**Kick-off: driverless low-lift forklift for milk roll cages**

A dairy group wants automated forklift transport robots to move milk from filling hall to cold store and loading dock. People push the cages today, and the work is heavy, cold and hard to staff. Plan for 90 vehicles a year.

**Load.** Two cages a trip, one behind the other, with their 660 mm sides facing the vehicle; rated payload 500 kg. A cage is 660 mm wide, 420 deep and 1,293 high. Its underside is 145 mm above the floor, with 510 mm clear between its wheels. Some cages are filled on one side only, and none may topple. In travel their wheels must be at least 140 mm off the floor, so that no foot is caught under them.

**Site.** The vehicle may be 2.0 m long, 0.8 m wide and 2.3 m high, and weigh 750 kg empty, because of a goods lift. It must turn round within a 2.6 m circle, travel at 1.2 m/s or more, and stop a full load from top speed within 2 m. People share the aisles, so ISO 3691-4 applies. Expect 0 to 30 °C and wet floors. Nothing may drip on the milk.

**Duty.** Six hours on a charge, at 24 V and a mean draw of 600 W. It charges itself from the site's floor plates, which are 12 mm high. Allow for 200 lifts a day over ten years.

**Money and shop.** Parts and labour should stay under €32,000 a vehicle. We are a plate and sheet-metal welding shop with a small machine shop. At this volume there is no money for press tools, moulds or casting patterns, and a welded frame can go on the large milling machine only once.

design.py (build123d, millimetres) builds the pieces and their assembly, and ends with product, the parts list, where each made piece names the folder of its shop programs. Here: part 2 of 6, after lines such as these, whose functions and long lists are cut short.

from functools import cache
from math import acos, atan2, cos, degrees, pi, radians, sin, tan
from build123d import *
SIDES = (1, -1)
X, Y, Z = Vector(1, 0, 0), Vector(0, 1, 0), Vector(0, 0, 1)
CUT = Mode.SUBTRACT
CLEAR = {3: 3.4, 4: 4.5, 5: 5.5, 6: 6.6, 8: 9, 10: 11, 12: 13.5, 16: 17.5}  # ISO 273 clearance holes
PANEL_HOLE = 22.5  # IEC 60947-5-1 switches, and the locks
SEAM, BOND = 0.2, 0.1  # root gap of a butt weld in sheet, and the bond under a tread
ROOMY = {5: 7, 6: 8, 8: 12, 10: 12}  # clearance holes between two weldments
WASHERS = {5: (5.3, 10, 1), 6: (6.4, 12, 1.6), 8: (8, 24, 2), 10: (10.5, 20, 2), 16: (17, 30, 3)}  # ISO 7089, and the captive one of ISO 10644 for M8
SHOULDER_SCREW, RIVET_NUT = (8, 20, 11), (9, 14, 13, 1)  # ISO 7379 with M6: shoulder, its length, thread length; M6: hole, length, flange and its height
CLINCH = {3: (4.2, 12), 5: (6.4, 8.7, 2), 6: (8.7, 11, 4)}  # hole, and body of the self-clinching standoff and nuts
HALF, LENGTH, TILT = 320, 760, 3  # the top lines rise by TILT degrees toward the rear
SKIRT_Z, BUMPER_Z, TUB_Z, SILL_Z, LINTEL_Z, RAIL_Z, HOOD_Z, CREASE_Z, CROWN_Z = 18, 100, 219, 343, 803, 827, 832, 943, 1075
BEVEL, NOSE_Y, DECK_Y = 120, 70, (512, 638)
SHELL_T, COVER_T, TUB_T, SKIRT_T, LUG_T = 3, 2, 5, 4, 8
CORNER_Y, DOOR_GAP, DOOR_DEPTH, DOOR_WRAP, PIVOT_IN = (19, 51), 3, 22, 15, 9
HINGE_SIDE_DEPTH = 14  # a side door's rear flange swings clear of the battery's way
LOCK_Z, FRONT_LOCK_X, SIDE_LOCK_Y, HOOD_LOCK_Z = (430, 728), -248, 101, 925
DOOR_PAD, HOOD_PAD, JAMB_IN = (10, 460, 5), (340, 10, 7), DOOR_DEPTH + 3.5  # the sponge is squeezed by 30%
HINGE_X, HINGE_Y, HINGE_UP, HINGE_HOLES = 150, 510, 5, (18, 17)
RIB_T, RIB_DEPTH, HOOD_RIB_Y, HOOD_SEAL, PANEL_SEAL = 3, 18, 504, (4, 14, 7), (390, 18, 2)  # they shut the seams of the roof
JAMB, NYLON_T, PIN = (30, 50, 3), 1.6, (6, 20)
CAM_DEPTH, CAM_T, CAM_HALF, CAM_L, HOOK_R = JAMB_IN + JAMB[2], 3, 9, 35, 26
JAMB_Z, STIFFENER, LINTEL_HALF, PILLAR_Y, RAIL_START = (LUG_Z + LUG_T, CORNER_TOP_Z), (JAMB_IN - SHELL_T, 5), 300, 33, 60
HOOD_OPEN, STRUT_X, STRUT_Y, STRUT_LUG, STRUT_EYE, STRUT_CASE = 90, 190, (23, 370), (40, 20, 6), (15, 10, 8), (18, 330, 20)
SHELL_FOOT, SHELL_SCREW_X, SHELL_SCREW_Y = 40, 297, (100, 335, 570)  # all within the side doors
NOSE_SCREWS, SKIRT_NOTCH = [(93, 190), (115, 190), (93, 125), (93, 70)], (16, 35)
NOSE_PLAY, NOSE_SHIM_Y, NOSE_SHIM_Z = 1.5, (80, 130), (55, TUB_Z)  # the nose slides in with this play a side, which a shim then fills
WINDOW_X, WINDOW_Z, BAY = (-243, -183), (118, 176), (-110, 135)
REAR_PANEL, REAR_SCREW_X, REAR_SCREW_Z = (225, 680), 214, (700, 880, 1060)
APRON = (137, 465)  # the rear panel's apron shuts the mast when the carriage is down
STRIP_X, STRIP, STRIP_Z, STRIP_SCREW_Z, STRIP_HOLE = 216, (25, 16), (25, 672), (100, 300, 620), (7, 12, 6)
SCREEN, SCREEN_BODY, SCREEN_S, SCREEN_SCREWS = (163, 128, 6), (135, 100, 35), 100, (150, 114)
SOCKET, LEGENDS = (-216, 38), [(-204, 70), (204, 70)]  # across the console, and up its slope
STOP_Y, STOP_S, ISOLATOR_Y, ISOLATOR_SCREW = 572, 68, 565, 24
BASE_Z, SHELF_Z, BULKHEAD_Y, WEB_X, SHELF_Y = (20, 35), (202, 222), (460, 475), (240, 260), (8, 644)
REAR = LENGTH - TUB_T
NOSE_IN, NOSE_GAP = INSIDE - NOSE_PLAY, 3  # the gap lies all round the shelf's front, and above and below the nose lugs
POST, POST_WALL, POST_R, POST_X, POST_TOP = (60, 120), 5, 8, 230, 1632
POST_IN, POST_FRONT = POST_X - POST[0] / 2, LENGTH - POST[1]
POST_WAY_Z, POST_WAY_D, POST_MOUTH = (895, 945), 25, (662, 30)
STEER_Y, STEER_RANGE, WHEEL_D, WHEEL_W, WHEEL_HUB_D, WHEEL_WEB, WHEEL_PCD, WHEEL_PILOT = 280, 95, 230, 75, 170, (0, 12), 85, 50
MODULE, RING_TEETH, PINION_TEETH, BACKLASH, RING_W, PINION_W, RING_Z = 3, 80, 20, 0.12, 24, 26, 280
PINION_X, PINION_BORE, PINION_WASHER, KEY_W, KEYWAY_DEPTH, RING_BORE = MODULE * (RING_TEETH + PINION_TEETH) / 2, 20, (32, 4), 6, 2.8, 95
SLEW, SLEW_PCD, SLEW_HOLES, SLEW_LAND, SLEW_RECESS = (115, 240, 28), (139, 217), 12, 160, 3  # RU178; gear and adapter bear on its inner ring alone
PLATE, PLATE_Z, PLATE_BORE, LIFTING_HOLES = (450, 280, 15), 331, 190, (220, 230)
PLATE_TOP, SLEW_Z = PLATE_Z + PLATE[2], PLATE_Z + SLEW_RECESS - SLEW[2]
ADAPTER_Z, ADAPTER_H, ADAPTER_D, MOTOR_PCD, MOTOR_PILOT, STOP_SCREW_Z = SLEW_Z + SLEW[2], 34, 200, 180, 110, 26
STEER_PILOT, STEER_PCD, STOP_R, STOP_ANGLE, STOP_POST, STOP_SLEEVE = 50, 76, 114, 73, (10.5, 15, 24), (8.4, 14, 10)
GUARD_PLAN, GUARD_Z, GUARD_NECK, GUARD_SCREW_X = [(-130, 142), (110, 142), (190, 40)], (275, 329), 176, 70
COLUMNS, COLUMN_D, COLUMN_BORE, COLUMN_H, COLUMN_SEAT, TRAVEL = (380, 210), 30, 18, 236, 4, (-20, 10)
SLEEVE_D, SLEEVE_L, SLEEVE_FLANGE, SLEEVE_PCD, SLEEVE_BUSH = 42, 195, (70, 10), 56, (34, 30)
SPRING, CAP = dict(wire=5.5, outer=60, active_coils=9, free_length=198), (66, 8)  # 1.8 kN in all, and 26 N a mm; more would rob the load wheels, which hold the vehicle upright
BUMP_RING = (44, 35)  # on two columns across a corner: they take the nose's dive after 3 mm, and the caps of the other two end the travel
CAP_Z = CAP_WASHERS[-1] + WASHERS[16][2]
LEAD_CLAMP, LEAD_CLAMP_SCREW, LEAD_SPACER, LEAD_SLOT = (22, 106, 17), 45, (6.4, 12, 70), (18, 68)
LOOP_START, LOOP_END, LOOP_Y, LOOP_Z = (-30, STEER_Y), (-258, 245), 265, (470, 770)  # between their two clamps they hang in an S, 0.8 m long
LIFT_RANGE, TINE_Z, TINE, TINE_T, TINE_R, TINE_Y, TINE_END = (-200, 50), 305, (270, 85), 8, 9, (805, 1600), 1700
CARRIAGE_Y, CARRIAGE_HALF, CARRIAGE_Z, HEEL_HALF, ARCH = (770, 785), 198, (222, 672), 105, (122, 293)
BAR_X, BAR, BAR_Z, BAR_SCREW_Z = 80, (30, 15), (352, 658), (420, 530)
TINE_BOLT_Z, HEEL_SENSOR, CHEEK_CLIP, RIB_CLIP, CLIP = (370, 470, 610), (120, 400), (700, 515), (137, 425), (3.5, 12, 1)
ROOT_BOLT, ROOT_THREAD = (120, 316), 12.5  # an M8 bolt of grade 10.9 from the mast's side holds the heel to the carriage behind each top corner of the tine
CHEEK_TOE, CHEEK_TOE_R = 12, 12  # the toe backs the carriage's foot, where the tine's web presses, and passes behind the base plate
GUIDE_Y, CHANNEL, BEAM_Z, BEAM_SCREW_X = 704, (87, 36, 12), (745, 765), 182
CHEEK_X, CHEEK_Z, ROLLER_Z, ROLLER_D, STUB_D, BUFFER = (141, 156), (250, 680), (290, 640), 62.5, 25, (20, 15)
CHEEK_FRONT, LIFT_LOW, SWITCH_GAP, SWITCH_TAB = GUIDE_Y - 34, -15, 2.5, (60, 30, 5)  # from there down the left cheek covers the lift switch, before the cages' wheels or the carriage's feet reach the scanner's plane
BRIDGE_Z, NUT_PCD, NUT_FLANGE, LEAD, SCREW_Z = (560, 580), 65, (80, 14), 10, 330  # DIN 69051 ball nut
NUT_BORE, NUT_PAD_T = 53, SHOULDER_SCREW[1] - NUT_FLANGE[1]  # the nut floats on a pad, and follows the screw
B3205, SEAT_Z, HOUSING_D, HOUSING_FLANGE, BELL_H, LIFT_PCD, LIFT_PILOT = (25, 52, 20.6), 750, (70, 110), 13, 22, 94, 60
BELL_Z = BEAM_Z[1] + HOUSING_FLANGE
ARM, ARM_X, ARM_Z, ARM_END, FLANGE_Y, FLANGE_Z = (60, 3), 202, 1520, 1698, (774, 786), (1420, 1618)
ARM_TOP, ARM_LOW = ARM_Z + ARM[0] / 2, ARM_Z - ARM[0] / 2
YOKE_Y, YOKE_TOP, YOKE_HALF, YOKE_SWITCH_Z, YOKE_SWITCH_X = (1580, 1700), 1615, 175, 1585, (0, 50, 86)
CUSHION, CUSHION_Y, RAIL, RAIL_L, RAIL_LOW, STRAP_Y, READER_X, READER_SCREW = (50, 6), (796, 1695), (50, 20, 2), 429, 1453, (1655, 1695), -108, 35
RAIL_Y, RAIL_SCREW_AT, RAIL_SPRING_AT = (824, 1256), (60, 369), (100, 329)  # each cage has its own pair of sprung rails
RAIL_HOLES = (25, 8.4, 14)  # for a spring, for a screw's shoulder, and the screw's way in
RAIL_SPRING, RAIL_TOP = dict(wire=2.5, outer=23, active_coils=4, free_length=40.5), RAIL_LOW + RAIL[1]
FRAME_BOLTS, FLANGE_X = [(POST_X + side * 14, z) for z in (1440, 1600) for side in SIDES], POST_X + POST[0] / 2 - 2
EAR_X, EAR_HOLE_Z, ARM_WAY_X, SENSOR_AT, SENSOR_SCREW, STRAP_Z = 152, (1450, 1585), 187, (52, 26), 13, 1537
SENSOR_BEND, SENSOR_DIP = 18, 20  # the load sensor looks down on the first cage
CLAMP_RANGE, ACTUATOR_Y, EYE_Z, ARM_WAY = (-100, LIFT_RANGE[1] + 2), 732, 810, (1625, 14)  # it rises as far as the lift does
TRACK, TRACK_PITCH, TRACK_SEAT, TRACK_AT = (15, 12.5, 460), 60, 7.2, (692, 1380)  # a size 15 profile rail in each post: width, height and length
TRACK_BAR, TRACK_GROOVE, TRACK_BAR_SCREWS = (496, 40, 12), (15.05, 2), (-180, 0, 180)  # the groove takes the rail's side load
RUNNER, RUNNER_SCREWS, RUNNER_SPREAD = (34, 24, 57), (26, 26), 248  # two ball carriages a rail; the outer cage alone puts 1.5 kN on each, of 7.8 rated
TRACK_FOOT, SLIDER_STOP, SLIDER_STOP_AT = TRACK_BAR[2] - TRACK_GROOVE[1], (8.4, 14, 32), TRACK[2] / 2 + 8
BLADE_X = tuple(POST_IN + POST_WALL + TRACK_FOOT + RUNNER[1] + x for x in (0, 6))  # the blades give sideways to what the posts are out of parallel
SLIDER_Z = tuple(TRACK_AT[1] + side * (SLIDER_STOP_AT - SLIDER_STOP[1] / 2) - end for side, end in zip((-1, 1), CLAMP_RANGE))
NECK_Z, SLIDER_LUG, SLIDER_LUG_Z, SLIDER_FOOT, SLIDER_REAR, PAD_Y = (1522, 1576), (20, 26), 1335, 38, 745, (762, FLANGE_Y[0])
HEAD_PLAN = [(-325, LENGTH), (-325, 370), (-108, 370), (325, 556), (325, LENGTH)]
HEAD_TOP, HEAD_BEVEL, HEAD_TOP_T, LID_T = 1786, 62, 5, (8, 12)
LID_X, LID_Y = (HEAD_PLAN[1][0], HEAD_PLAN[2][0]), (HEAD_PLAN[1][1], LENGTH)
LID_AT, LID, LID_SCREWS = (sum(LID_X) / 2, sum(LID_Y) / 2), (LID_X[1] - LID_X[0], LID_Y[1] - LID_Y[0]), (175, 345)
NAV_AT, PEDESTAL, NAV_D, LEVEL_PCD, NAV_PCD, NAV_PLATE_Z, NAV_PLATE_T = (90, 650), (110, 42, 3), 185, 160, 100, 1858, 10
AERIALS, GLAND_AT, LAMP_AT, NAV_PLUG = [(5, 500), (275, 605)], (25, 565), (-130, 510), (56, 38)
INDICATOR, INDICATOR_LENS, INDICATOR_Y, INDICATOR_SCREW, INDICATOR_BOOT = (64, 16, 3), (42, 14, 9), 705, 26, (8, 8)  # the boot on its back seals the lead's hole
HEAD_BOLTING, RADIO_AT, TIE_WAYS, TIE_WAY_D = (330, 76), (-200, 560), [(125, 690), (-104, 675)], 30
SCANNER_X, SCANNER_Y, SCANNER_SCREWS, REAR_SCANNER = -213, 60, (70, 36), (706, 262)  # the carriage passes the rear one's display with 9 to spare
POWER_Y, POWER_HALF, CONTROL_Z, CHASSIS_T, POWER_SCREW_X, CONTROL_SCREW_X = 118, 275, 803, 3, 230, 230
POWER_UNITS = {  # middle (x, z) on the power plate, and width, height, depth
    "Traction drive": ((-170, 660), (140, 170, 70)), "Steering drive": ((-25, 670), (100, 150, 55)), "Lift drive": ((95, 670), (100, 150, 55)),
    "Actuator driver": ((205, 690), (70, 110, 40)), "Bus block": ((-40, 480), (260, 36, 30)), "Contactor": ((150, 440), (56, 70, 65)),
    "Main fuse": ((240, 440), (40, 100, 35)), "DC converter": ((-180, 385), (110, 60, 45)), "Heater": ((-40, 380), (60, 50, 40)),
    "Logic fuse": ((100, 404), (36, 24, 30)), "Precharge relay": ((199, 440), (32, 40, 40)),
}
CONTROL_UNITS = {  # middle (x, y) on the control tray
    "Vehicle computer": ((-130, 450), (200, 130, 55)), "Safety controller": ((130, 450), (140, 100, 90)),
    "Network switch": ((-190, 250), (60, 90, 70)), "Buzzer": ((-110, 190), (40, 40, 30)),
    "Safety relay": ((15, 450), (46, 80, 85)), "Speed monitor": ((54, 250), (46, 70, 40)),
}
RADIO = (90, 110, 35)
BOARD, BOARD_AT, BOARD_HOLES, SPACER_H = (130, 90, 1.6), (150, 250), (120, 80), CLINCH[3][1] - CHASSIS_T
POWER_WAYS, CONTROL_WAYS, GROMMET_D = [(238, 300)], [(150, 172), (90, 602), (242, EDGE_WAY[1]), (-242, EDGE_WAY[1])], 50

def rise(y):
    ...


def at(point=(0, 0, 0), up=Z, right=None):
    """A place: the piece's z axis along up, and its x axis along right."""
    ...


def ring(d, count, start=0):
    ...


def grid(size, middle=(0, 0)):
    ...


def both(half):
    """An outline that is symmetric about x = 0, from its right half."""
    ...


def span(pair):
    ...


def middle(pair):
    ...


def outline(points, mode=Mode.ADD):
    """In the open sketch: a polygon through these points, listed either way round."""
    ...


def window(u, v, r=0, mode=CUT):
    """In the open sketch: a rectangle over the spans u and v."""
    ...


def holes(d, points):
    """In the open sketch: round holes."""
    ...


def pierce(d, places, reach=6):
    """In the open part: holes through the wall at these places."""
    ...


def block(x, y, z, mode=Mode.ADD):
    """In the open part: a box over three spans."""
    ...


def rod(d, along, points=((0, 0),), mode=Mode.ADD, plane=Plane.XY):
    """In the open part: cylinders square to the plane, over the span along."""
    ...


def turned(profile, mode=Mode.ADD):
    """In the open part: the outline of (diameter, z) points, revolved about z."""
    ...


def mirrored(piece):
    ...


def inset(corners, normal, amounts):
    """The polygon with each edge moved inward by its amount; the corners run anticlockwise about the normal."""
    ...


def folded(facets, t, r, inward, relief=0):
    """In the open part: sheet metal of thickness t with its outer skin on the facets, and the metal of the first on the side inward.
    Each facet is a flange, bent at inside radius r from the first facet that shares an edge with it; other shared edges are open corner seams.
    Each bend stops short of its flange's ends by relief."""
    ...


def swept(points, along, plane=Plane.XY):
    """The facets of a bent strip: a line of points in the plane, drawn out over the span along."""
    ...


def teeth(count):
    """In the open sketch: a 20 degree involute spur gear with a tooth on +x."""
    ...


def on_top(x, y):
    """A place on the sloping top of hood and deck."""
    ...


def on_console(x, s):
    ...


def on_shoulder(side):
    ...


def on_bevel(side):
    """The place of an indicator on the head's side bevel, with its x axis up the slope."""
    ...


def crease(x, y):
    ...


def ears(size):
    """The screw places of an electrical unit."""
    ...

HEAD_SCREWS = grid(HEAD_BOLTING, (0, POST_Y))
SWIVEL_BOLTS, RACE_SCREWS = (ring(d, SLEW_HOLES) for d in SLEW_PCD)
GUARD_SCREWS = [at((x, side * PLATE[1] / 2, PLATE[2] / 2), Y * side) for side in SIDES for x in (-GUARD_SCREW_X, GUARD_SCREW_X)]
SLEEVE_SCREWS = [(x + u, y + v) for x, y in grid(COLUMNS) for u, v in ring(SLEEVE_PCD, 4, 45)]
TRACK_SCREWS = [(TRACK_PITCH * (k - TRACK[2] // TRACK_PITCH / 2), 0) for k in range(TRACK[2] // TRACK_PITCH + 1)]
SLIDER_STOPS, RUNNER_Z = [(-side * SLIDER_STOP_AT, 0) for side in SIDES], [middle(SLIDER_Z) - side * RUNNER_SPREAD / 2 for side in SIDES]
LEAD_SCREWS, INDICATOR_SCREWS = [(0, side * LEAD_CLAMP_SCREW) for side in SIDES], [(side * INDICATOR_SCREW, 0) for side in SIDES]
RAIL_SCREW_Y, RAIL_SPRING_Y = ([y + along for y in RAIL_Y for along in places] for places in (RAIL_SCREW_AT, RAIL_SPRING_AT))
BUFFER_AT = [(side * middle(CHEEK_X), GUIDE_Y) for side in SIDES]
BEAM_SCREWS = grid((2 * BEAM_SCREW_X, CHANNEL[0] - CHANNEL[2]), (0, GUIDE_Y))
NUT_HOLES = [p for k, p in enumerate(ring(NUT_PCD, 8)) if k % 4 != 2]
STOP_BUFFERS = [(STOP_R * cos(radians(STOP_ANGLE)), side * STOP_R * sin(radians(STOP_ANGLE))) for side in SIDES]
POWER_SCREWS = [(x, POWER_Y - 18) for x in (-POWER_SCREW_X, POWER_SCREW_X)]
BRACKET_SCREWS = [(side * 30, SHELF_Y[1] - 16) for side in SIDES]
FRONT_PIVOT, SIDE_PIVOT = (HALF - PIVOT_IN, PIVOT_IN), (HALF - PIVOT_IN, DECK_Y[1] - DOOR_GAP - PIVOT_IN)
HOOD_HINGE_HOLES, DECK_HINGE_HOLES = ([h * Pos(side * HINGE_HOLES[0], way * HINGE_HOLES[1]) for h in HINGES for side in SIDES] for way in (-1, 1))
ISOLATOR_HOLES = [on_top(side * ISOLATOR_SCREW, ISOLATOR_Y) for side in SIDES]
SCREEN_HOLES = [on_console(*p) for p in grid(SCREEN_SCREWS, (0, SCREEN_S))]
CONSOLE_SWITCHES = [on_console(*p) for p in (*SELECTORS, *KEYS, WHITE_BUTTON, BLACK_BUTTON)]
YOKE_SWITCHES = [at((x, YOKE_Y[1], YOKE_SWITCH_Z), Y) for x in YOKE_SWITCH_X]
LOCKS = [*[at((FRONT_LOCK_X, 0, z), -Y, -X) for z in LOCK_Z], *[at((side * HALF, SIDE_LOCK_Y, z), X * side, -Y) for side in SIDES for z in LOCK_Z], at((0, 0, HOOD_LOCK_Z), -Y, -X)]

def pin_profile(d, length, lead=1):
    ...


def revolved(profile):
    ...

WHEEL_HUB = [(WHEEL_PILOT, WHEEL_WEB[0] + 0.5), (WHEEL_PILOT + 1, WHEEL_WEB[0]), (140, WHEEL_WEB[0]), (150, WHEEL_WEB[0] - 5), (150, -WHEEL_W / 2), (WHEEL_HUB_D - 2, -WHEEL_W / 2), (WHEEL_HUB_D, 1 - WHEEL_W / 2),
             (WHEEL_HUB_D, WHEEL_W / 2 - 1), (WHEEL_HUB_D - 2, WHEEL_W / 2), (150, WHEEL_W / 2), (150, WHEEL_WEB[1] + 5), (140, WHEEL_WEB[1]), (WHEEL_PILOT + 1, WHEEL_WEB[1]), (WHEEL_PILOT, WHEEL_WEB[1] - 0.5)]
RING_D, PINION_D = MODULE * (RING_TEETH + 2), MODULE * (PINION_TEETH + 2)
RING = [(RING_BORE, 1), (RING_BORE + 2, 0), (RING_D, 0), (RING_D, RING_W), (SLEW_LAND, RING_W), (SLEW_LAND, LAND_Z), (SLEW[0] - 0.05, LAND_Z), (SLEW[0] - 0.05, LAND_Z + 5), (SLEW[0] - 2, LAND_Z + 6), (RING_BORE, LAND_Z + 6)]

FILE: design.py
PINION = [(PINION_BORE, PINION_WASHER[1]), (PINION_WASHER[0] + 1, PINION_WASHER[1]), (PINION_WASHER[0] + 3, 0), (PINION_D, 0), (PINION_D, PINION_W), (PINION_BORE + 1, PINION_W), (PINION_BORE, PINION_W - 0.5)]
ADAPTER = [(95, -6), (SLEW[0] - 2, -6), (SLEW[0] - 0.05, -5), (SLEW[0] - 0.05, 0), (SLEW_LAND, 0), (SLEW_LAND, 18), (ADAPTER_D, 18), (ADAPTER_D, ADAPTER_H - 1), (ADAPTER_D - 2, ADAPTER_H),
           (MOTOR_PILOT + 1, ADAPTER_H), (MOTOR_PILOT, ADAPTER_H - 0.5), (MOTOR_PILOT, ADAPTER_H - 4), (95, ADAPTER_H - 4)]
COLUMN = [(COLUMN_BORE, 0), *pin_profile(COLUMN_D - 0.04, COLUMN_H, 0.4)[1:-1], (COLUMN_BORE, COLUMN_H)]
SLEEVE_Z = SHELF_Z[1] - TRAVEL[0]
SLEEVE_SEAT = PLATE_Z - SLEEVE_Z
BUSH_SEAT = [(COLUMN_D + 1, SLEEVE_BUSH[1]), SLEEVE_BUSH, (SLEEVE_BUSH[0], 0.5), (SLEEVE_BUSH[0] + 1, 0), (SLEEVE_D - 2, 0), (SLEEVE_D - 0.05, 1)]
SLEEVE = [*BUSH_SEAT, *[(d, SLEEVE_SEAT - z) for d, z in ((SLEEVE_D - 0.05, SLEEVE_FLANGE[1]), SLEEVE_FLANGE, (SLEEVE_FLANGE[0], 0), (SLEEVE_D - 0.05, 0))], *[(d, SLEEVE_L - z) for d, z in reversed(BUSH_SEAT)]]
STOP_SKIRT = SLEEVE_Z + SLEEVE_L + TRAVEL[1] - CAP_Z
STOP_CAP = [(18.5, 0), (COLUMN_D + 0.2, 0), (COLUMN_D + 0.2, STOP_SKIRT + 0.5), (COLUMN_D + 1.2, STOP_SKIRT), (BUMP_RING[0] - 1, STOP_SKIRT), (BUMP_RING[0], STOP_SKIRT + 0.5), (BUMP_RING[0], 0), (CAP[0], 0), CAP, (18.5, CAP[1])]
ADAPTER_SINK = 10


def make_wheel_hub():
    with BuildPart() as part:
        turned(WHEEL_HUB)
        with PolarLocations(WHEEL_PCD / 2, 5):
            Hole(CLEAR[12] / 2)
    return part.part


def make_ring_gear():
    with BuildPart() as part:
        with BuildSketch():
            teeth(RING_TEETH)
            holes(SLEW_LAND, [(0, 0)])
        extrude(amount=RING_W)
        turned([(min(d, SLEW_LAND), z) for d, z in RING if z != RING_W])
        with PolarLocations(SLEW_PCD[0] / 2, SLEW_HOLES):
            Hole(CLEAR[8] / 2)
    return part.part


def make_pinion():
    with BuildPart() as part:
        turned(PINION)
        with BuildSketch():
            teeth(PINION_TEETH)
            window((0, PINION_BORE / 2 + KEYWAY_DEPTH), (-KEY_W / 2, KEY_W / 2))  # DIN 6885 keyway
        extrude(amount=PINION_W, mode=Mode.INTERSECT)
    return part.part


def make_drive_plate():
    with BuildPart() as part:
        with BuildSketch():
            RectangleRounded(*PLATE[:2], 35)
            holes(PLATE_BORE, [(0, 0)])
            holes(SLEEVE_D, grid(COLUMNS))
            holes(CLEAR[8], grid(LIFTING_HOLES))
            holes(STEER_PILOT, [(PINION_X, 0)])
            holes(8, RACE_SCREWS)
            holes(6, [*SLEEVE_SCREWS, *[(PINION_X + x, y) for x, y in ring(STEER_PCD, 4, 45)]])
            holes(10, STOP_BUFFERS)
        extrude(amount=PLATE[2])
        rod(SLEW[1] + 0.1, (0, SLEW_RECESS), mode=CUT)
        pierce(5, GUARD_SCREWS, 10)
    return part.part


def make_gear_guard():
    plan, (low, top) = [*GUARD_PLAN, *[(x, -y) for x, y in reversed(GUARD_PLAN)]], GUARD_Z
    tab = lambda a, b: [(x, a[1], z) for x, z in both([(GUARD_SCREW_X + 20, top), (GUARD_SCREW_X + 12, PLATE_TOP)])[::1 if b[0] > a[0] else -1]] if a[1] == b[1] else []
    walls = [[(*a, low), (*b, low), (*b, top), *tab(a, b), (*a, top)] for a, b in zip(plan, [*plan[1:], plan[0]])]
    with BuildPart() as part:
        folded([[(*p, low) for p in plan], *walls], COVER_T, 2, Z, 0.8)
        pierce(GUARD_NECK, [Pos(0, 0, low)])
        pierce(8, [at((GUARD_PLAN[2][0], 0, RING_Z + RING_W / 2), X)])  # for a grease gun
        pierce(CLEAR[5], [Pos(0, 0, PLATE_Z) * p for p in GUARD_SCREWS])
    return part.part


def make_motor_adapter():
    with BuildPart() as part:
        turned(ADAPTER)
        with Locations((0, 0, ADAPTER_H)):
            with PolarLocations(SLEW_PCD[0] / 2, SLEW_HOLES):
                CounterBoreHole(CLEAR[8] / 2, 7.5, ADAPTER_SINK)
            with PolarLocations(MOTOR_PCD / 2, 4, 45):
                Hole(4)
        pierce(8, [at((-ADAPTER_D / 2, 0, STOP_SCREW_Z), X)], 15)
    return part.part


def make_column():
    return revolved(COLUMN)


def make_guide_sleeve():
    with BuildPart() as part:
        turned(SLEEVE)
        with PolarLocations(SLEEVE_PCD / 2, 4, 45):
            Hole(CLEAR[6] / 2)
    return part.part


def make_drive_spring():
    return tube(SPRING["outer"] - 2 * SPRING["wire"], SPRING["outer"], CAP_Z - PLATE_TOP)


def make_spring_cap():
    return tube(CLEAR[16], *CAP)


def make_stop_cap():
    return revolved(STOP_CAP)


def tube(bore, d, length):
    with BuildPart() as part:
        with BuildSketch():
            Circle(d / 2)
            Circle(bore / 2, mode=CUT)
        extrude(amount=length)
    return part.part


# Lift

TINE_BOLTS = [(side * BAR_X, z) for side in SIDES for z in TINE_BOLT_Z]
BAR_SCREWS = [(side * BAR_X, z) for side in SIDES for z in BAR_SCREW_Z]
ROOT_BOLTS = [(side * ROOT_BOLT[0], ROOT_BOLT[1]) for side in SIDES]
SEAT = SEAT_Z - BEAM_Z[1]
BEARING_HOUSING = [(44, SEAT - 10), (HOUSING_D[0] - 2, SEAT - 10), (HOUSING_D[0], SEAT - 9), (HOUSING_D[0], 0), (HOUSING_D[1], 0), (HOUSING_D[1], HOUSING_FLANGE), (B3205[1] + 1, HOUSING_FLANGE), (B3205[1], HOUSING_FLANGE - 0.5), (B3205[1], SEAT), (44, SEAT)]
SPIGOT = SEAT_Z + B3205[2] + 0.2 - BELL_Z
MOTOR_BELL = [(44, SPIGOT), (B3205[1] - 1, SPIGOT), (B3205[1] - 0.05, SPIGOT + 0.5), (B3205[1] - 0.05, 0), (HOUSING_D[1], 0), (HOUSING_D[1], BELL_H), (LIFT_PILOT + 1, BELL_H), (LIFT_PILOT, BELL_H - 0.5), (LIFT_PILOT, BELL_H - 4), (44, BELL_H - 4)]


def make_carriage_plate():
    with BuildPart() as part:
        with BuildSketch():
            outline(both([ARCH, (ARCH[0], CARRIAGE_Z[0]), (CARRIAGE_HALF, CARRIAGE_Z[0]), (CARRIAGE_HALF, CARRIAGE_Z[1])]))
            holes(12, TINE_BOLTS)
            holes(CLEAR[8], ROOT_BOLTS)
            holes(18, [HEEL_SENSOR])
        extrude(amount=span(CARRIAGE_Y))
    return part.part


def make_heel_plate():
    with BuildPart() as part:
        with BuildSketch():
            half = TINE[0] / 2 + 7
            outline(both([ARCH, (ARCH[0], CARRIAGE_Z[0]), (half, CARRIAGE_Z[0]), (half, TINE_Z + 15), (HEEL_HALF, TINE_Z + 35), (HEEL_HALF, CARRIAGE_Z[1])]))
            holes(6, BAR_SCREWS)
        extrude(amount=TINE_Y[0] - CARRIAGE_Y[1])
        with Locations(*[at((*p, 0), -Z) for p in TINE_BOLTS]):  # under the buffer bars
            CounterSinkHole(CLEAR[12] / 2, 13.5, counter_sink_angle=90)
        pierce(8, [Pos(*p, TINE_Y[0] - CARRIAGE_Y[1]) for p in ROOT_BOLTS], ROOT_THREAD)  # blind
    return part.part


def make_cheek():
    front, neck, toe = CHEEK_FRONT, CHEEK_Z[1] - 80, CARRIAGE_Y[0] - CHEEK_TOE
    with BuildPart() as part:
        with BuildSketch() as plan:
            outline([(front, CHEEK_Z[0]), (toe, CHEEK_Z[0]), (toe, CARRIAGE_Z[0]), (CARRIAGE_Y[0], CARRIAGE_Z[0]),
                     (CARRIAGE_Y[0], neck), (GUIDE_Y + 48, neck), (GUIDE_Y + 34, neck + 20), (GUIDE_Y + 34, CHEEK_Z[1]), (front, CHEEK_Z[1])])
            fillet(plan.vertices().sort_by_distance((toe, CHEEK_Z[0]))[0], CHEEK_TOE_R)
            holes(STUB_D, [(GUIDE_Y, z) for z in ROLLER_Z])
            holes(5, [(CHEEK_CLIP[0] + CLIP[1], CHEEK_CLIP[1])])
        extrude(amount=span(CHEEK_X))
    return part.part


def make_nut_bridge():
    with BuildPart() as part:
        with BuildSketch():
            window((-CHEEK_X[0], CHEEK_X[0]), (-46, REAR - GUIDE_Y), mode=Mode.ADD)
            holes(NUT_BORE, [(0, 0)])
            holes(6, NUT_HOLES)
        extrude(amount=span(BRIDGE_Z))
    return part.part


def make_nut_pad():
    with BuildPart() as part:
        add(tube(NUT_BORE - 2, NUT_FLANGE[0] + 2, NUT_PAD_T))
        rod(SHOULDER_SCREW[0] + 0.5, (0, NUT_PAD_T), NUT_HOLES, CUT)
    return part.part


def make_tine():
    half, low = TINE[0] / 2, TINE_Z - TINE[1] + 2
    with BuildPart() as part:
        folded(swept([(half, low), (half, TINE_Z), (-half, TINE_Z), (-half, low)], (-TINE_Y[0], -TINE_Y[1]), Plane.XZ), TINE_T, TINE_R, -X)
    return part.part


def make_tine_tip():
    half, nose, root, low = TINE[0] / 2, TINE[0] / 2 - 10, TINE_Y[1] + 2 * SEAM, TINE_Z - TINE[1] + 2
    top = [(half, root, TINE_Z), (nose, TINE_END, TINE_Z - 8), (-nose, TINE_END, TINE_Z - 8), (-half, root, TINE_Z)]
    cheeks = [[(s * half, root, TINE_Z), (s * nose, TINE_END, TINE_Z - 8), (s * nose, TINE_END, TINE_Z - 36), (s * half, root, low)] for s in SIDES]
    face = [(s * nose, TINE_END, TINE_Z - z) for s, z in ((1, 8), (-1, 8), (-1, 36), (1, 36))]
    with BuildPart() as part:
        folded([top, *cheeks, face], SHELL_T, TINE_R + TINE_T - SHELL_T, -Z)
    return part.part


def make_buffer_bar():
    with BuildPart() as part:
        with BuildSketch(Plane.XY.offset(BAR_Z[0])):
            Rectangle(*BAR)
        extrude(amount=span(BAR_Z))
        with Locations(*[at((0, BAR[1] / 2, z), Y) for z in BAR_SCREW_Z]):
            CounterSinkHole(CLEAR[6] / 2, 6.8, counter_sink_angle=90)
    return part.part


def make_lift_beam():
    with BuildPart() as part:
        with BuildSketch():
            window((1 - POST_IN, POST_IN - 1), (GUIDE_Y - 54, GUIDE_Y + 54), 5, Mode.ADD)
            holes(HOUSING_D[0] + 2, [(0, GUIDE_Y)])
            holes(8, [(x, GUIDE_Y + y) for x, y in ring(LIFT_PCD, 4, 45)])
            holes(ROOMY[6], BEAM_SCREWS)
            holes(6, BUFFER_AT)
        extrude(amount=span(BEAM_Z))
    return part.part


def make_bearing_housing():
    with BuildPart() as part:
        turned(BEARING_HOUSING)
        with PolarLocations(LIFT_PCD / 2, 4, 45):
            Hole(CLEAR[8] / 2)
    return part.part


def make_motor_bell():
    with BuildPart() as part:
        turned(MOTOR_BELL)
        with PolarLocations(LIFT_PCD / 2, 4, 45):
            Hole(CLEAR[8] / 2)
    return part.part


# Stabiliser


def box_tube(w, h, wall, length):
    with BuildPart() as part:
        with BuildSketch():
            RectangleRounded(w, h, 2 * wall)
            RectangleRounded(w - 2 * wall, h - 2 * wall, wall, mode=CUT)
        extrude(amount=length)
    return part.part


def make_arm():
    with BuildPart() as part:
        add(box_tube(ARM[0], ARM[0], ARM[1], ARM_END - FLANGE_Y[1]))
        pierce(ARM_WAY[1], [at((ARM_WAY_X - ARM_X, -ARM[0] / 2, ARM_WAY[0] - FLANGE_Y[1]), Y)])  # cable way into the yoke
        pierce(RIVET_NUT[0], [at((0, ARM[0] / 2, y - FLANGE_Y[1]), Y) for y in RAIL_SCREW_Y])
    return part.part


def make_arm_flange():
    with BuildPart() as part:
        with BuildSketch():
            with BuildLine():
                edge = Polyline((EAR_X - 4, FLANGE_Z[0]), (FLANGE_X, FLANGE_Z[0]), (FLANGE_X, FLANGE_Z[1]), (EAR_X + 2, FLANGE_Z[1]))
                ThreePointArc(edge @ 1, (EAR_X - 24, ARM_Z), edge @ 0)
            make_face()
            with Locations((EAR_X, ARM_Z + 5)):
                SlotOverall(64, 15, rotation=90, mode=CUT)
            holes(6, [(EAR_X + 4, z) for z in EAR_HOLE_Z])
            holes(16, [(ARM_WAY_X, ARM_Z)])
            holes(ROOMY[10], FRAME_BOLTS)
        extrude(amount=span(FLANGE_Y))
    return part.part


def make_yoke():
    outer, inner, foot = ARM_X + ARM[0] / 2, ARM_X - ARM[0] / 2, ARM_TOP + SEAM
    top = [(s * YOKE_HALF, y, YOKE_TOP) for s, y in ((1, YOKE_Y[0]), (1, YOKE_Y[1]), (-1, YOKE_Y[1]), (-1, YOKE_Y[0]))]
    slopes = [[(s * x, y, z) for x, y, z in ((YOKE_HALF, YOKE_Y[0], YOKE_TOP), (YOKE_HALF, YOKE_Y[1], YOKE_TOP), (outer, YOKE_Y[1], foot), (outer, YOKE_Y[0], foot))] for s in SIDES]
    front = [(x, YOKE_Y[0], z) for x, z in both([(YOKE_HALF, YOKE_TOP), (outer, foot)])]
    rear = [(x, YOKE_Y[1], z) for x, z in both([(YOKE_HALF, YOKE_TOP), (outer, foot), (outer, ARM_LOW), (inner, ARM_LOW), (inner, ARM_TOP)])]
    with BuildPart() as part:
        folded([top, *slopes, front, rear], COVER_T, 2, -Z)
        pierce(PANEL_HOLE, YOKE_SWITCHES[:2])
    return part.part


def make_reader_strap():
    with BuildPart() as part:
        with BuildSketch():
            window((ARM[0] / 2 - ARM_X, ARM_X - ARM[0] / 2), STRAP_Y, mode=Mode.ADD)
            holes(5, [(READER_X + side * READER_SCREW, middle(STRAP_Y)) for side in SIDES])
        extrude(amount=TUB_T)
    return part.part


def make_cushion():
    with BuildPart() as part:
        with BuildSketch():
            window((-CUSHION[0] / 2, CUSHION[0] / 2), CUSHION_Y, mode=Mode.ADD)
            holes(RAIL_HOLES[0], [(0, y) for y in RAIL_SPRING_Y])
            holes(RIVET_NUT[2] + 2, [(0, y) for y in RAIL_SCREW_Y])
        extrude(amount=CUSHION[1])
    return part.part


def make_pressure_rail():
    wall = lambda side, places: [at((0, side * RAIL[1] / 2, along), Y) for along in places]
    with BuildPart() as part:
        add(box_tube(*RAIL, RAIL_L))
        for d, places in zip(RAIL_HOLES, (wall(-1, RAIL_SPRING_AT), wall(-1, RAIL_SCREW_AT), wall(1, RAIL_SCREW_AT))):
            pierce(d, places)
    return part.part


def make_rail_spring():
    return tube(RAIL_SPRING["outer"] - 2 * RAIL_SPRING["wire"], RAIL_SPRING["outer"], ARM_LOW - RAIL_LOW - RAIL[2])


def make_rail_lip():
    with BuildPart() as part:
        folded(swept([(0, -1), (0, -RAIL[1]), (18, -RAIL[1] - 18)], (-RAIL[0] / 2, RAIL[0] / 2), Plane.YZ), COVER_T, 3, Y)
    return part.part


def make_slider_blade():  # its foot is narrow, to pass the actuator
    (low, top), rear, (front, waist) = SLIDER_Z, SLIDER_REAR, (TRACK_AT[0] - side * SLIDER_FOOT / 2 for side in SIDES)
    step, inside = waist + 10, [(waist, SLIDER_LUG_Z), (rear, NECK_Z[0])]
    with BuildPart() as part:
        with BuildSketch() as plan:
            outline([(front, low), (waist, low), inside[0], (rear, SLIDER_LUG_Z), inside[1], (PAD_Y[1], NECK_Z[0]), (PAD_Y[1], NECK_Z[1]), (step, NECK_Z[1]), (waist, top), (front, top)])
            fillet(plan.vertices().filter_by(lambda v: (round(v.X), round(v.Y)) in inside), 8)
            holes(CLEAR[4], [p for z in RUNNER_Z for p in grid(RUNNER_SCREWS, (TRACK_AT[0], z))])
        extrude(amount=span(BLADE_X))
    return part.part


def make_slider_lug():
    bar, length = SLIDER_LUG
    with BuildPart() as part:
        with BuildSketch():
            window((BLADE_X[0] - bar, BLADE_X[0]), (SLIDER_REAR - length, SLIDER_REAR), mode=Mode.ADD)
            holes(10, [(POST_X, ACTUATOR_Y)])
        extrude(amount=bar)
    return part.part


def make_slider_pad():  # the blade is welded into its window from behind
    with BuildPart() as part:
        with BuildSketch():
            window((POST_IN + 2, FLANGE_X), FLANGE_Z, mode=Mode.ADD)
            window((BLADE_X[1] - span(PAD_Y), BLADE_X[1]), (NECK_Z[0] - SEAM, NECK_Z[1] + SEAM))
            holes(10, FRAME_BOLTS)
        extrude(amount=span(PAD_Y))
    return part.part


def make_guide_bar():
    length, width, t = TRACK_BAR
    with BuildPart() as part:
        add(strip(*TRACK_BAR))
        block((-length / 2, length / 2), (-TRACK_GROOVE[0] / 2, TRACK_GROOVE[0] / 2), (TRACK_FOOT, t), CUT)
        for d, points in ((4, TRACK_SCREWS), (6, [(along, 0) for along in TRACK_BAR_SCREWS]), (8, SLIDER_STOPS)):
            rod(d, (0, t), points, CUT)
    return part.part


SENSOR_PAD = Pos(0, SENSOR_BEND) * Rot(-SENSOR_DIP, 0, 0)


def make_sensor_bracket():
    left, right = SENSOR_AT[0] - 18, SENSOR_AT[0] + 18
    foot = [(x, y, 0) for x, y in ((-10, -12), (right, -12), (right, SENSOR_BEND), (left, SENSOR_BEND), (left - 8, 10), (-10, 10))]
    pad = [(SENSOR_PAD * Pos(x, y)).position for x, y in ((left, 0), (right, 0), (right, SENSOR_AT[1] + 21), (left, SENSOR_AT[1] + 21))]
    with BuildPart() as part:
        folded([foot, pad], SKIRT_T, 4, Z)
        pierce(CLEAR[6], [Pos()])
        pierce(4, [SENSOR_PAD * Pos(SENSOR_AT[0], SENSOR_AT[1] + side * SENSOR_SCREW) for side in SIDES])
    return part.part


# Body shell, nose, doors and hood


def make_bumper():
    half = NOSE_IN + TUB_T
    with BuildPart() as part:
        folded(swept([(half, NOSE_Y), (half, 0), (-half, 0), (-half, NOSE_Y)], (BUMPER_Z, TUB_Z)), TUB_T, 5, -X)
        with BuildSketch(Plane.XZ):
            window(WINDOW_X, WINDOW_Z, 6, Mode.ADD)
            window((SCANNER_X - 9, SCANNER_X + 9), (WINDOW_Z[0] - 12, WINDOW_Z[0] + 10), 4, Mode.ADD)
        extrude(amount=-TUB_T, mode=CUT)
    return part.part


def make_skirt():
    end = NOSE_IN - LUG_T
    with BuildPart() as part:
        folded(swept([(end, NOSE_Y), (BAY[0], NOSE_Y), BAY, (-end, BAY[1])], (SKIRT_Z, BUMPER_Z + 10)), SKIRT_T, 4, Y)
        for side in SIDES:
            block((side * end, side * (end - SKIRT_NOTCH[0])), (0, 2 * BAY[1]), (SKIRT_Z, SKIRT_Z + SKIRT_NOTCH[1]), CUT)
    return part.part


def make_nose_lug():
    with BuildPart() as part:
        with BuildSketch() as plan:
            top, back, low = SHELF_Z[0] - NOSE_GAP, BAY[1] + 10, BASE_Z[1] + NOSE_GAP
            outline([(20, BUMPER_Z + 10), (NOSE_Y, BUMPER_Z + 10), (NOSE_Y, low), (back, low), (back, top), (20, top)])
            chamfer(plan.vertices().group_by(Axis.X)[-1], 6)  # lead-in
            holes(6, NOSE_SCREWS)
        extrude(amount=LUG_T)
    return part.part

def make_nose_shim():  # cut from 0.5 to 2.5 thick, and picked at assembly
    with BuildPart() as part:
        with BuildSketch():
            window(NOSE_SHIM_Y, NOSE_SHIM_Z, 5, Mode.ADD)
            holes(ROOMY[6], NOSE_SCREWS)
        extrude(amount=NOSE_PLAY)
    return part.part


def make_front_frame():
    low, (front, end) = SHELF_Z[1] + SHELL_T, CORNER_Y
    sides = [[(s * HALF, y, z) for y, z in ((0, low), (end, low), (end, LINTEL_Z), (front, LINTEL_Z), (front, SILL_Z), (0, SILL_Z))] for s in SIDES]
    with BuildPart() as part:
        folded([*swept([(-HALF, 0), (HALF, 0)], (low, SILL_Z)), *sides], SHELL_T, 3, Y)
    return part.part


def make_lintel():
    end = CORNER_Y[1]
    sides = [[(s * HALF, y, z) for y, z in ((0, LINTEL_Z), (end, LINTEL_Z), (end, RAIL_Z + rise(end)), (0, RAIL_Z))] for s in SIDES]
    with BuildPart() as part:
        folded([*swept([(-HALF, 0), (HALF, 0)], (LINTEL_Z, RAIL_Z)), *sides], SHELL_T, 3, Y)
    return part.part


def make_deck():
    top, (front, rear), end = HALF - BEVEL, DECK_Y, CORNER_Y[1]
    crown = [crease(x, y) for x, y in ((top, front), (top, rear), (-top, rear), (-top, front))]
    slopes = [[crease(s * x, y) for x, y in ((top, front), (top, rear), (HALF, rear), (HALF, front))] for s in SIDES]
    sides = [[(s * HALF, y, z + rise(y)) for y, z in ((front, CREASE_Z), (rear, CREASE_Z), (rear, LINTEL_Z), (end, LINTEL_Z), (end, RAIL_Z), (front, RAIL_Z))] for s in SIDES]
    with BuildPart() as part:
        folded([crown, *slopes, *sides], SHELL_T, 3, -Z)
        pierce(PANEL_HOLE, [*map(on_shoulder, SIDES), on_top(0, ISOLATOR_Y)])
        pierce(CLEAR[5], ISOLATOR_HOLES)
        pierce(CLINCH[5][0], DECK_HINGE_HOLES)
    return part.part


def arch(y, depths, t):
    """A band between two depths under the skin of hood and deck, at y."""
    skin = [Vector(x, z + rise(y)) for x, z in both([(HALF, HOOD_Z + 2), (HALF, CREASE_Z), (HALF - BEVEL, CROWN_Z)])]
    outer, inner = (inset(skin, Z, [depth] * 5 + [0]) for depth in depths)
    with BuildPart() as part:
        with BuildSketch() as plan:
            outline([(p.X, p.Y) for p in (*outer, *reversed(inner))])
            fillet(plan.vertices().filter_by(lambda v: v.Y > outer[0].Y + 1), 6)
        extrude(amount=t)
    return part.part


def make_deck_rib():
    return arch(DECK_Y[0], (SHELL_T, RIB_DEPTH), RIB_T)


def make_hood_rib():
    return arch(HOOD_RIB_Y, (COVER_T, RIB_DEPTH), RIB_T)


@cache
def make_right_side_panel():
    low, front, pillar, post = SHELF_Z[1], CORNER_Y[1], DECK_Y[1], POST_X + POST[0] / 2 + 3
    side = [(HALF, front, low), (HALF, LENGTH, low), crease(HALF, LENGTH), crease(HALF, pillar), (HALF, pillar, SILL_Z), (HALF, front, SILL_Z)]
    foot = [(HALF, front, low), (HALF, LENGTH, low), (HALF - SHELL_FOOT, LENGTH - SHELL_FOOT, low), (HALF - SHELL_FOOT, front, low)]
    shoulder = [crease(HALF, pillar), crease(HALF, LENGTH), crease(post, LENGTH), crease(post, pillar)]
    back = [(HALF, LENGTH, low), crease(HALF, LENGTH), crease(post, LENGTH), (post, LENGTH, low)]
    with BuildPart() as part:
        folded([side, foot, shoulder, back], SHELL_T, 3, -X)
        pierce(ROOMY[8], [Pos(SHELL_SCREW_X, y, low) for y in SHELL_SCREW_Y])
    return part.part


def make_left_side_panel():
    return mirrored(make_right_side_panel())


def make_corner_plate():
    skin, reach = SHELL_T - PIVOT_IN, JAMB_IN + JAMB[1] - PIVOT_IN
    with BuildPart() as part:
        with BuildSketch():
            outline([(skin + 3, skin), (reach, skin), (reach, reach), (skin, reach), (skin, skin + 3)])
            holes(PIN[0], [(0, 0)])
        extrude(amount=LUG_T)
    return part.part


def make_hinge_lug():
    with BuildPart() as part:
        with BuildSketch():
            window((SHELL_T - PIVOT_IN, 16), (-22, 22), mode=Mode.ADD)
            holes(PIN[0], [(0, 0)])
        extrude(amount=LUG_T)
    return part.part


def make_jamb():
    w, h, wall = JAMB
    with BuildPart() as part:
        with BuildSketch():
            outline([(0, 0), (w, 0), (w, wall), (wall, wall), (wall, h), (0, h)])
        extrude(amount=span(JAMB_Z))
    return part.part


def strip(length, width, t):
    with BuildPart() as part:
        with BuildSketch():
            Rectangle(length, width)
        extrude(amount=t)
    return part.part


def make_stiffener():  # behind the shell's corner pillars and side rails
    return strip(span(JAMB_Z), *STIFFENER)


def make_lintel_stiffener():
    return strip(2 * LINTEL_HALF, *STIFFENER)


def make_strut_lug():
    base, high, t = STRUT_LUG
    with BuildPart() as part:
        with BuildSketch():
            outline(both([(base / 2, 0), (base / 2, 4), (8, high + 5), (4, high + 9)]))
            holes(6, [(0, high)])
        extrude(amount=t)
    return part.part


def make_hood_keeper():  # its finger lies straight under the lock, so that a pull can't turn the hook
    finger, tip, stem, heel = HOOD_LOCK_Z - HOOK_R + 0.2, CAM_DEPTH - 5, CAM_DEPTH + CAM_T + 5, HOOD_PAD[1] + 2
    with BuildPart() as part:
        with BuildSketch():
            outline([(heel, RAIL_Z), (JAMB_IN, RAIL_Z), (JAMB_IN, RAIL_Z - STIFFENER[1]), (stem, RAIL_Z - STIFFENER[1]), (stem + 16, RAIL_Z + 20), (stem + 16, finger + 8),
                     (tip, finger + 8), (tip, finger), (stem, finger), (stem, RAIL_Z + 40), (heel, RAIL_Z + 12)])
        extrude(amount=TUB_T)
    return part.part


def make_front_door():
    low, top, edge = SILL_Z + DOOR_GAP, LINTEL_Z - DOOR_GAP, HALF - 5
    face = [(-HALF, 0, low), (HALF, 0, low), (HALF, 0, top), (-HALF, 0, top)]
    wraps = [[(s * HALF, y, z) for y, z in ((0, low), (0, top), (DOOR_WRAP, top), (DOOR_WRAP, low))] for s in SIDES]
    lips = [[(-HALF, 0, z), (HALF, 0, z), (edge, 5, z), (edge, DOOR_DEPTH, z), (-edge, DOOR_DEPTH, z), (-edge, 5, z)] for z in (low, top)]
    with BuildPart() as part:
        folded([face, *wraps, *lips], COVER_T, 2, Y)
        pierce(PANEL_HOLE, LOCKS[:2])
        pierce(PIN[0] + 0.3, [Pos(*FRONT_PIVOT, z) for z in (low, top)], 3)
    return part.part


@cache
def make_right_door():
    front, rear, low, top = CORNER_Y[1] + DOOR_GAP, DECK_Y[1] - DOOR_GAP, SILL_Z + DOOR_GAP, LINTEL_Z - DOOR_GAP
    rim = [(front, low), (rear, low), (rear, top + rise(rear)), (front, top + rise(front))]
    level = lambda z, slope: [(HALF - depth, y, z + slope * rise(y)) for y, depth in ((front, 0), (rear, 0), (rear, HINGE_SIDE_DEPTH), (rear - 10, DOOR_DEPTH), (front, DOOR_DEPTH))]
    upright = lambda ends, depth: swept(ends, (HALF, HALF - depth), Plane.YZ)
    with BuildPart() as part:
        folded([[(HALF, *p) for p in rim], level(low, 0), *upright(rim[1:3], HINGE_SIDE_DEPTH), level(top, 1), *upright([rim[3], rim[0]], DOOR_DEPTH)], COVER_T, 2, -X)
        pierce(PANEL_HOLE, LOCKS[2:4])
        pierce(PIN[0] + 0.3, [Pos(*SIDE_PIVOT, z) for z in (low, top + rise(SIDE_PIVOT[1]))], 3)
    return part.part


def make_left_door():
    return mirrored(make_right_door())


def make_hood():
    top, rear = HALF - BEVEL, 2 * HINGE_Y - DECK_Y[0]
    crown = [crease(x, y) for x, y in ((top, BEVEL), (top, rear), (-top, rear), (-top, BEVEL))]
    console = [crease(x, y) for x, y in ((top, BEVEL), (-top, BEVEL), (-HALF, 0), (HALF, 0))]
    slopes = [[crease(s * x, y) for x, y in ((top, BEVEL), (top, rear), (HALF, rear), (HALF, 0))] for s in SIDES]
    sides = [[(s * HALF, y, z + rise(y)) for y, z in ((0, CREASE_Z), (rear, CREASE_Z), (rear, HOOD_Z), (0, HOOD_Z))] for s in SIDES]
    with BuildPart() as part:
        folded([crown, console, *slopes, *swept([(-HALF, 0), (HALF, 0)], (HOOD_Z, CREASE_Z)), *sides], COVER_T, 4, -Z)
        with Locations(on_console(0, SCREEN_S)):
            Box(SCREEN_BODY[0] + 1, SCREEN_BODY[1] + 1, 10, mode=CUT)
        pierce(CLEAR[4], SCREEN_HOLES)
        pierce(PANEL_HOLE, [*CONSOLE_SWITCHES, on_console(*SOCKET), LOCKS[-1]], 3)
        pierce(CLINCH[5][0], HOOD_HINGE_HOLES)
    return part.part


def make_rear_panel():
    (half, low), y, narrow = REAR_PANEL, LENGTH + SHELL_T, POST_IN - 2
    top = CROWN_Z + rise(y)
    face = [(x, y, z) for x, z in both([APRON, (APRON[0], low), (half, low), (half, top - 30), (narrow, top)])]
    crown = [(x, v, CROWN_Z + rise(v)) for x, v in both([(narrow, y), (narrow, DECK_Y[1] + 2)])]
    with BuildPart() as part:
        folded([face, crown], SHELL_T, 3, -Y)
        pierce(ROOMY[5], [at((side * REAR_SCREW_X, y, z), Y) for side in SIDES for z in REAR_SCREW_Z])
    return part.part


def make_rubbing_strip():
    with BuildPart() as part:
        with BuildSketch(Plane.XY.offset(STRIP_Z[0])):
            Rectangle(*STRIP)
        extrude(amount=span(STRIP_Z))
        with Locations(*[at((0, STRIP[1] / 2, z), Y) for z in STRIP_SCREW_Z]):
            CounterBoreHole(STRIP_HOLE[0] / 2, STRIP_HOLE[1] / 2, STRIP_HOLE[2])
    return part.part


# Head

POST_MOUTHS, RADIO_STUDS = [(side * POST_X, POST_MOUTH[0]) for side in SIDES], [(RADIO_AT[0] + x, RADIO_AT[1] + y) for x, y in ears(RADIO)]


def make_head_box():
    plan = [Vector(*p, POST_TOP + HEAD_BEVEL) for p in HEAD_PLAN]
    floor = [p - Z * HEAD_BEVEL for p in inset(plan, Z, [HEAD_BEVEL] * 4 + [0])]
    rim = [Vector(*p, HEAD_TOP - HEAD_TOP_T) for p in HEAD_PLAN]
    bands = [[low[k], low[k + 1], high[k + 1], high[k]] for low, high in ((floor, plan), (plan, rim)) for k in range(4)]
    with BuildPart() as part:
        folded([floor, *bands, [floor[0], plan[0], rim[0], rim[-1], plan[-1], floor[-1]]], SHELL_T, 3, Z, 0.8)
        for d, points in ((CLINCH[6][0], HEAD_SCREWS), (POST_MOUTH[1], POST_MOUTHS), (16.5, TIE_WAYS), (PANEL_HOLE, [LAMP_AT]), (5, RADIO_STUDS)):
            pierce(d, [Pos(*p, POST_TOP) for p in points])
        pierce(INDICATOR_BOOT[0], map(on_bevel, SIDES))
        pierce(3, [on_bevel(side) * Pos(*p) for side in SIDES for p in INDICATOR_SCREWS])
    return part.part


def make_head_top():
    with BuildPart() as part:
        with BuildSketch() as plan:
            outline(HEAD_PLAN)
            fillet(plan.vertices(), 4)
            window((LID_X[0] + 32, LID_X[1] - 32), (LID_Y[0] + 32, LID_Y[1] - 32), 10)
            holes(90, [NAV_AT])
            holes(5, grid(LID_SCREWS, LID_AT))
            holes(10, AERIALS)
            holes(16, [GLAND_AT])
        extrude(amount=HEAD_TOP_T)
    return part.part


def make_head_lid():
    with BuildPart() as part:
        with BuildSketch():
            RectangleRounded(*LID, 5)
            holes(CLEAR[5], grid(LID_SCREWS))
        extrude(amount=LID_T[0])
    return part.part


COVER_CHAMFER, COVER_R, COVER_HOLE = 6, 10, (7, 12, 6)


def make_head_cover():
    with BuildPart() as part:
        with BuildSketch():
            RectangleRounded(LID[0] - 2, LID[1] - 2, COVER_R)
        extrude(amount=LID_T[1])
        chamfer(part.edges().group_by(Axis.Z)[-1], COVER_CHAMFER)
        with Locations(*[(*p, LID_T[1]) for p in grid(LID_SCREWS)]):
            CounterBoreHole(COVER_HOLE[0] / 2, COVER_HOLE[1] / 2, COVER_HOLE[2])
    return part.part


def make_pedestal():
    return box_tube(PEDESTAL[0], PEDESTAL[0], PEDESTAL[2], PEDESTAL[1])


def make_pedestal_flange():
    with BuildPart() as part:
        with BuildSketch():
            Circle(NAV_D / 2)
            holes(80, [(0, 0)])
            holes(CLEAR[6], ring(LEVEL_PCD, 3, 60))
        extrude(amount=HEAD_TOP_T)
    return part.part


def make_levelling_plate():
    with BuildPart() as part:
        with BuildSketch():
            Circle(NAV_D / 2)
            holes(6, ring(LEVEL_PCD, 3, 60))
            holes(CLEAR[5], ring(NAV_PCD, 3))
        extrude(amount=NAV_PLATE_T)
    return part.part


# Carriers of the electrics

TRAY_SCREWS = [(x, CONTROL_Z - 22) for x in (-POWER_SCREW_X, 0, POWER_SCREW_X)]


def make_power_plate():
    low, top = SHELF_Z[1], CONTROL_Z - 8
    with BuildPart() as part:
        folded(swept([(POWER_Y + CHASSIS_T, top), (POWER_Y + CHASSIS_T, low), (POWER_Y - 32, low)], (-POWER_HALF, POWER_HALF), Plane.YZ), CHASSIS_T, 3, -Y)
        face = lambda points: [at((x, POWER_Y, z), Y) for x, z in points]
        pierce(CLINCH[5][0], face((x + u, z + v) for (x, z), size in POWER_UNITS.values() for u, v in ears(size)))
        pierce(GROMMET_D, face(POWER_WAYS))
        pierce(CLEAR[6], [*face(TRAY_SCREWS), *[Pos(*p, low) for p in POWER_SCREWS]])
    return part.part


def make_control_tray():
    front, rear = POWER_Y + CHASSIS_T, POST_FRONT - CHASSIS_T
    with BuildPart() as part:
        folded(swept([(front, CONTROL_Z - 36), (front, CONTROL_Z), (rear, CONTROL_Z), (rear, CONTROL_Z + 36)], (-POWER_HALF, POWER_HALF), Plane.YZ), CHASSIS_T, 3, Y)
        face = lambda points: [Pos(*p, CONTROL_Z) for p in points]
        pierce(CLINCH[5][0], face((x + u, y + v) for (x, y), size in CONTROL_UNITS.values() for u, v in ears(size)))
        pierce(CLINCH[3][0], face(grid(BOARD_HOLES, BOARD_AT)))
        pierce(GROMMET_D, face(CONTROL_WAYS))
        pierce(CLINCH[6][0], [Pos(*LOOP_END, CONTROL_Z) * Pos(*p) for p in LEAD_SCREWS])
        with BuildSketch(Plane.XY.offset(CONTROL_Z)), Locations(LOOP_END):
            RectangleRounded(*LEAD_SLOT, 4)
        extrude(amount=-CHASSIS_T, mode=CUT)
        pierce(CLINCH[6][0], [at((x, front, z), Y) for x, z in TRAY_SCREWS])
        pierce(ROOMY[5], [at((side * CONTROL_SCREW_X, rear, CONTROL_Z + 22), Y) for side in SIDES])
    return part.part


def make_scanner_bracket():
    y, z = REAR_SCANNER
    with BuildPart() as part:
        folded(swept([(SHELF_Y[1] - 30, SHELF_Z[1]), (SHELF_Y[1] + 5, SHELF_Z[1]), (SHELF_Y[1] + 5, z), (y + 40, z)], (-50, 50), Plane.YZ), SKIRT_T, 4, Z)
        pierce(CLEAR[6], [Pos(*p, SHELF_Z[1]) for p in BRACKET_SCREWS])
        pierce(CLEAR[5], [Pos(*p, z) for p in grid(SCANNER_SCREWS, (0, y + 8))])
    return part.part


def make_output_board():
    with BuildPart() as part:
        with BuildSketch():
            Rectangle(*BOARD[:2])
            holes(3.2, grid(BOARD_HOLES))
        extrude(amount=BOARD[2])
    return part.part


# Standard parts

HEADS = {  # head diameter or width across flats, and height
    "ISO4762": {3: (5.5, 3), 4: (7, 4), 5: (8.5, 5), 6: (10, 6), 8: (13, 8), 10: (16, 10), 12: (18, 12)},
    "ISO7380": {3: (5.7, 1.65), 4: (7.6, 2.2), 5: (9.5, 2.75), 6: (10.5, 3.3), 8: (14, 4.4)}, "ISO10642": {4: (8.96, 2.48), 5: (11.2, 3.1), 6: (13.44, 3.72), 10: (22.4, 6.2), 12: (26.88, 7.44)}, "ISO4017": {10: (16, 6.4), 12: (18, 7.5)},
    "ISO10644": {8: (13, 8)}, "ISO7379": {6: (13, 5.5)},
}


def hexagon(flats, along, mode=Mode.ADD):
    with BuildSketch(Plane.XY.offset(along[0])) as section:
        RegularPolygon(flats / 2, 6, major_radius=False)
    extrude(section.sketch, amount=span(along), mode=mode)


@cache
def make_screw(standard, d, length):
    head, high = HEADS[standard][d]
    with BuildPart() as part:
        rod(d, (-length, 0))
        if standard == "ISO4017":
            hexagon(head, (0, high))
        elif standard in ("ISO7379", "ISO10644"):  # a shoulder, or a captive washer, lies between thread and head
            collar, seat = SHOULDER_SCREW[:2] if standard == "ISO7379" else WASHERS[d][1:]
            rod(collar, (0, seat))
            rod(head, (seat, seat + high))
            hexagon(0.7 * d, (seat + 0.45 * high, seat + high), CUT)
        elif standard == "ISO10642":
            turned([(0, 0), (head, 0), (d, -high), (0, -high)])
            hexagon(0.6 * d, (-0.4 * d, 0), CUT)
        else:
            crown = [(head, high)] if standard == "ISO4762" else [(head, 0.15 * high), (0.9 * head, 0.4 * high), (0.42 * head, high)]
            turned([(0, 0), (head, 0), *crown, (0, high)])
            hexagon((0.8 if standard == "ISO4762" else 0.6) * d, (0.45 * high, high), CUT)
    return part.part


def make_nut(d, flats, high):
    with BuildPart() as part:
        hexagon(flats, (0, high))
        rod(d, (0, high), mode=CUT)
    return part.part


def make_clinch_nut(d):
    shank, body, high = CLINCH[d]
    return revolved([(d, -0.9), (shank, -0.9), (shank, 0), (body, 0), (body, high), (d, high)])


def make_grooved_pin():
    d, length = PIN
    return revolved([(0, 0), (d - 1, 0), (d + 0.08, 0.5), (d + 0.08, LUG_T), (d, LUG_T), (d, length - 0.6), (d - 1.2, length), (0, length)])


def make_clevis_pin():
    groove = POST[0] + 1
    return revolved([(0, -4), (16, -4), (18, -3), (18, 0), (9.95, 0), (9.95, groove), (8, groove), (8, groove + 1.05), (9.95, groove + 1.05), (9.95, groove + 3), (8, groove + 4), (0, groove + 4)])
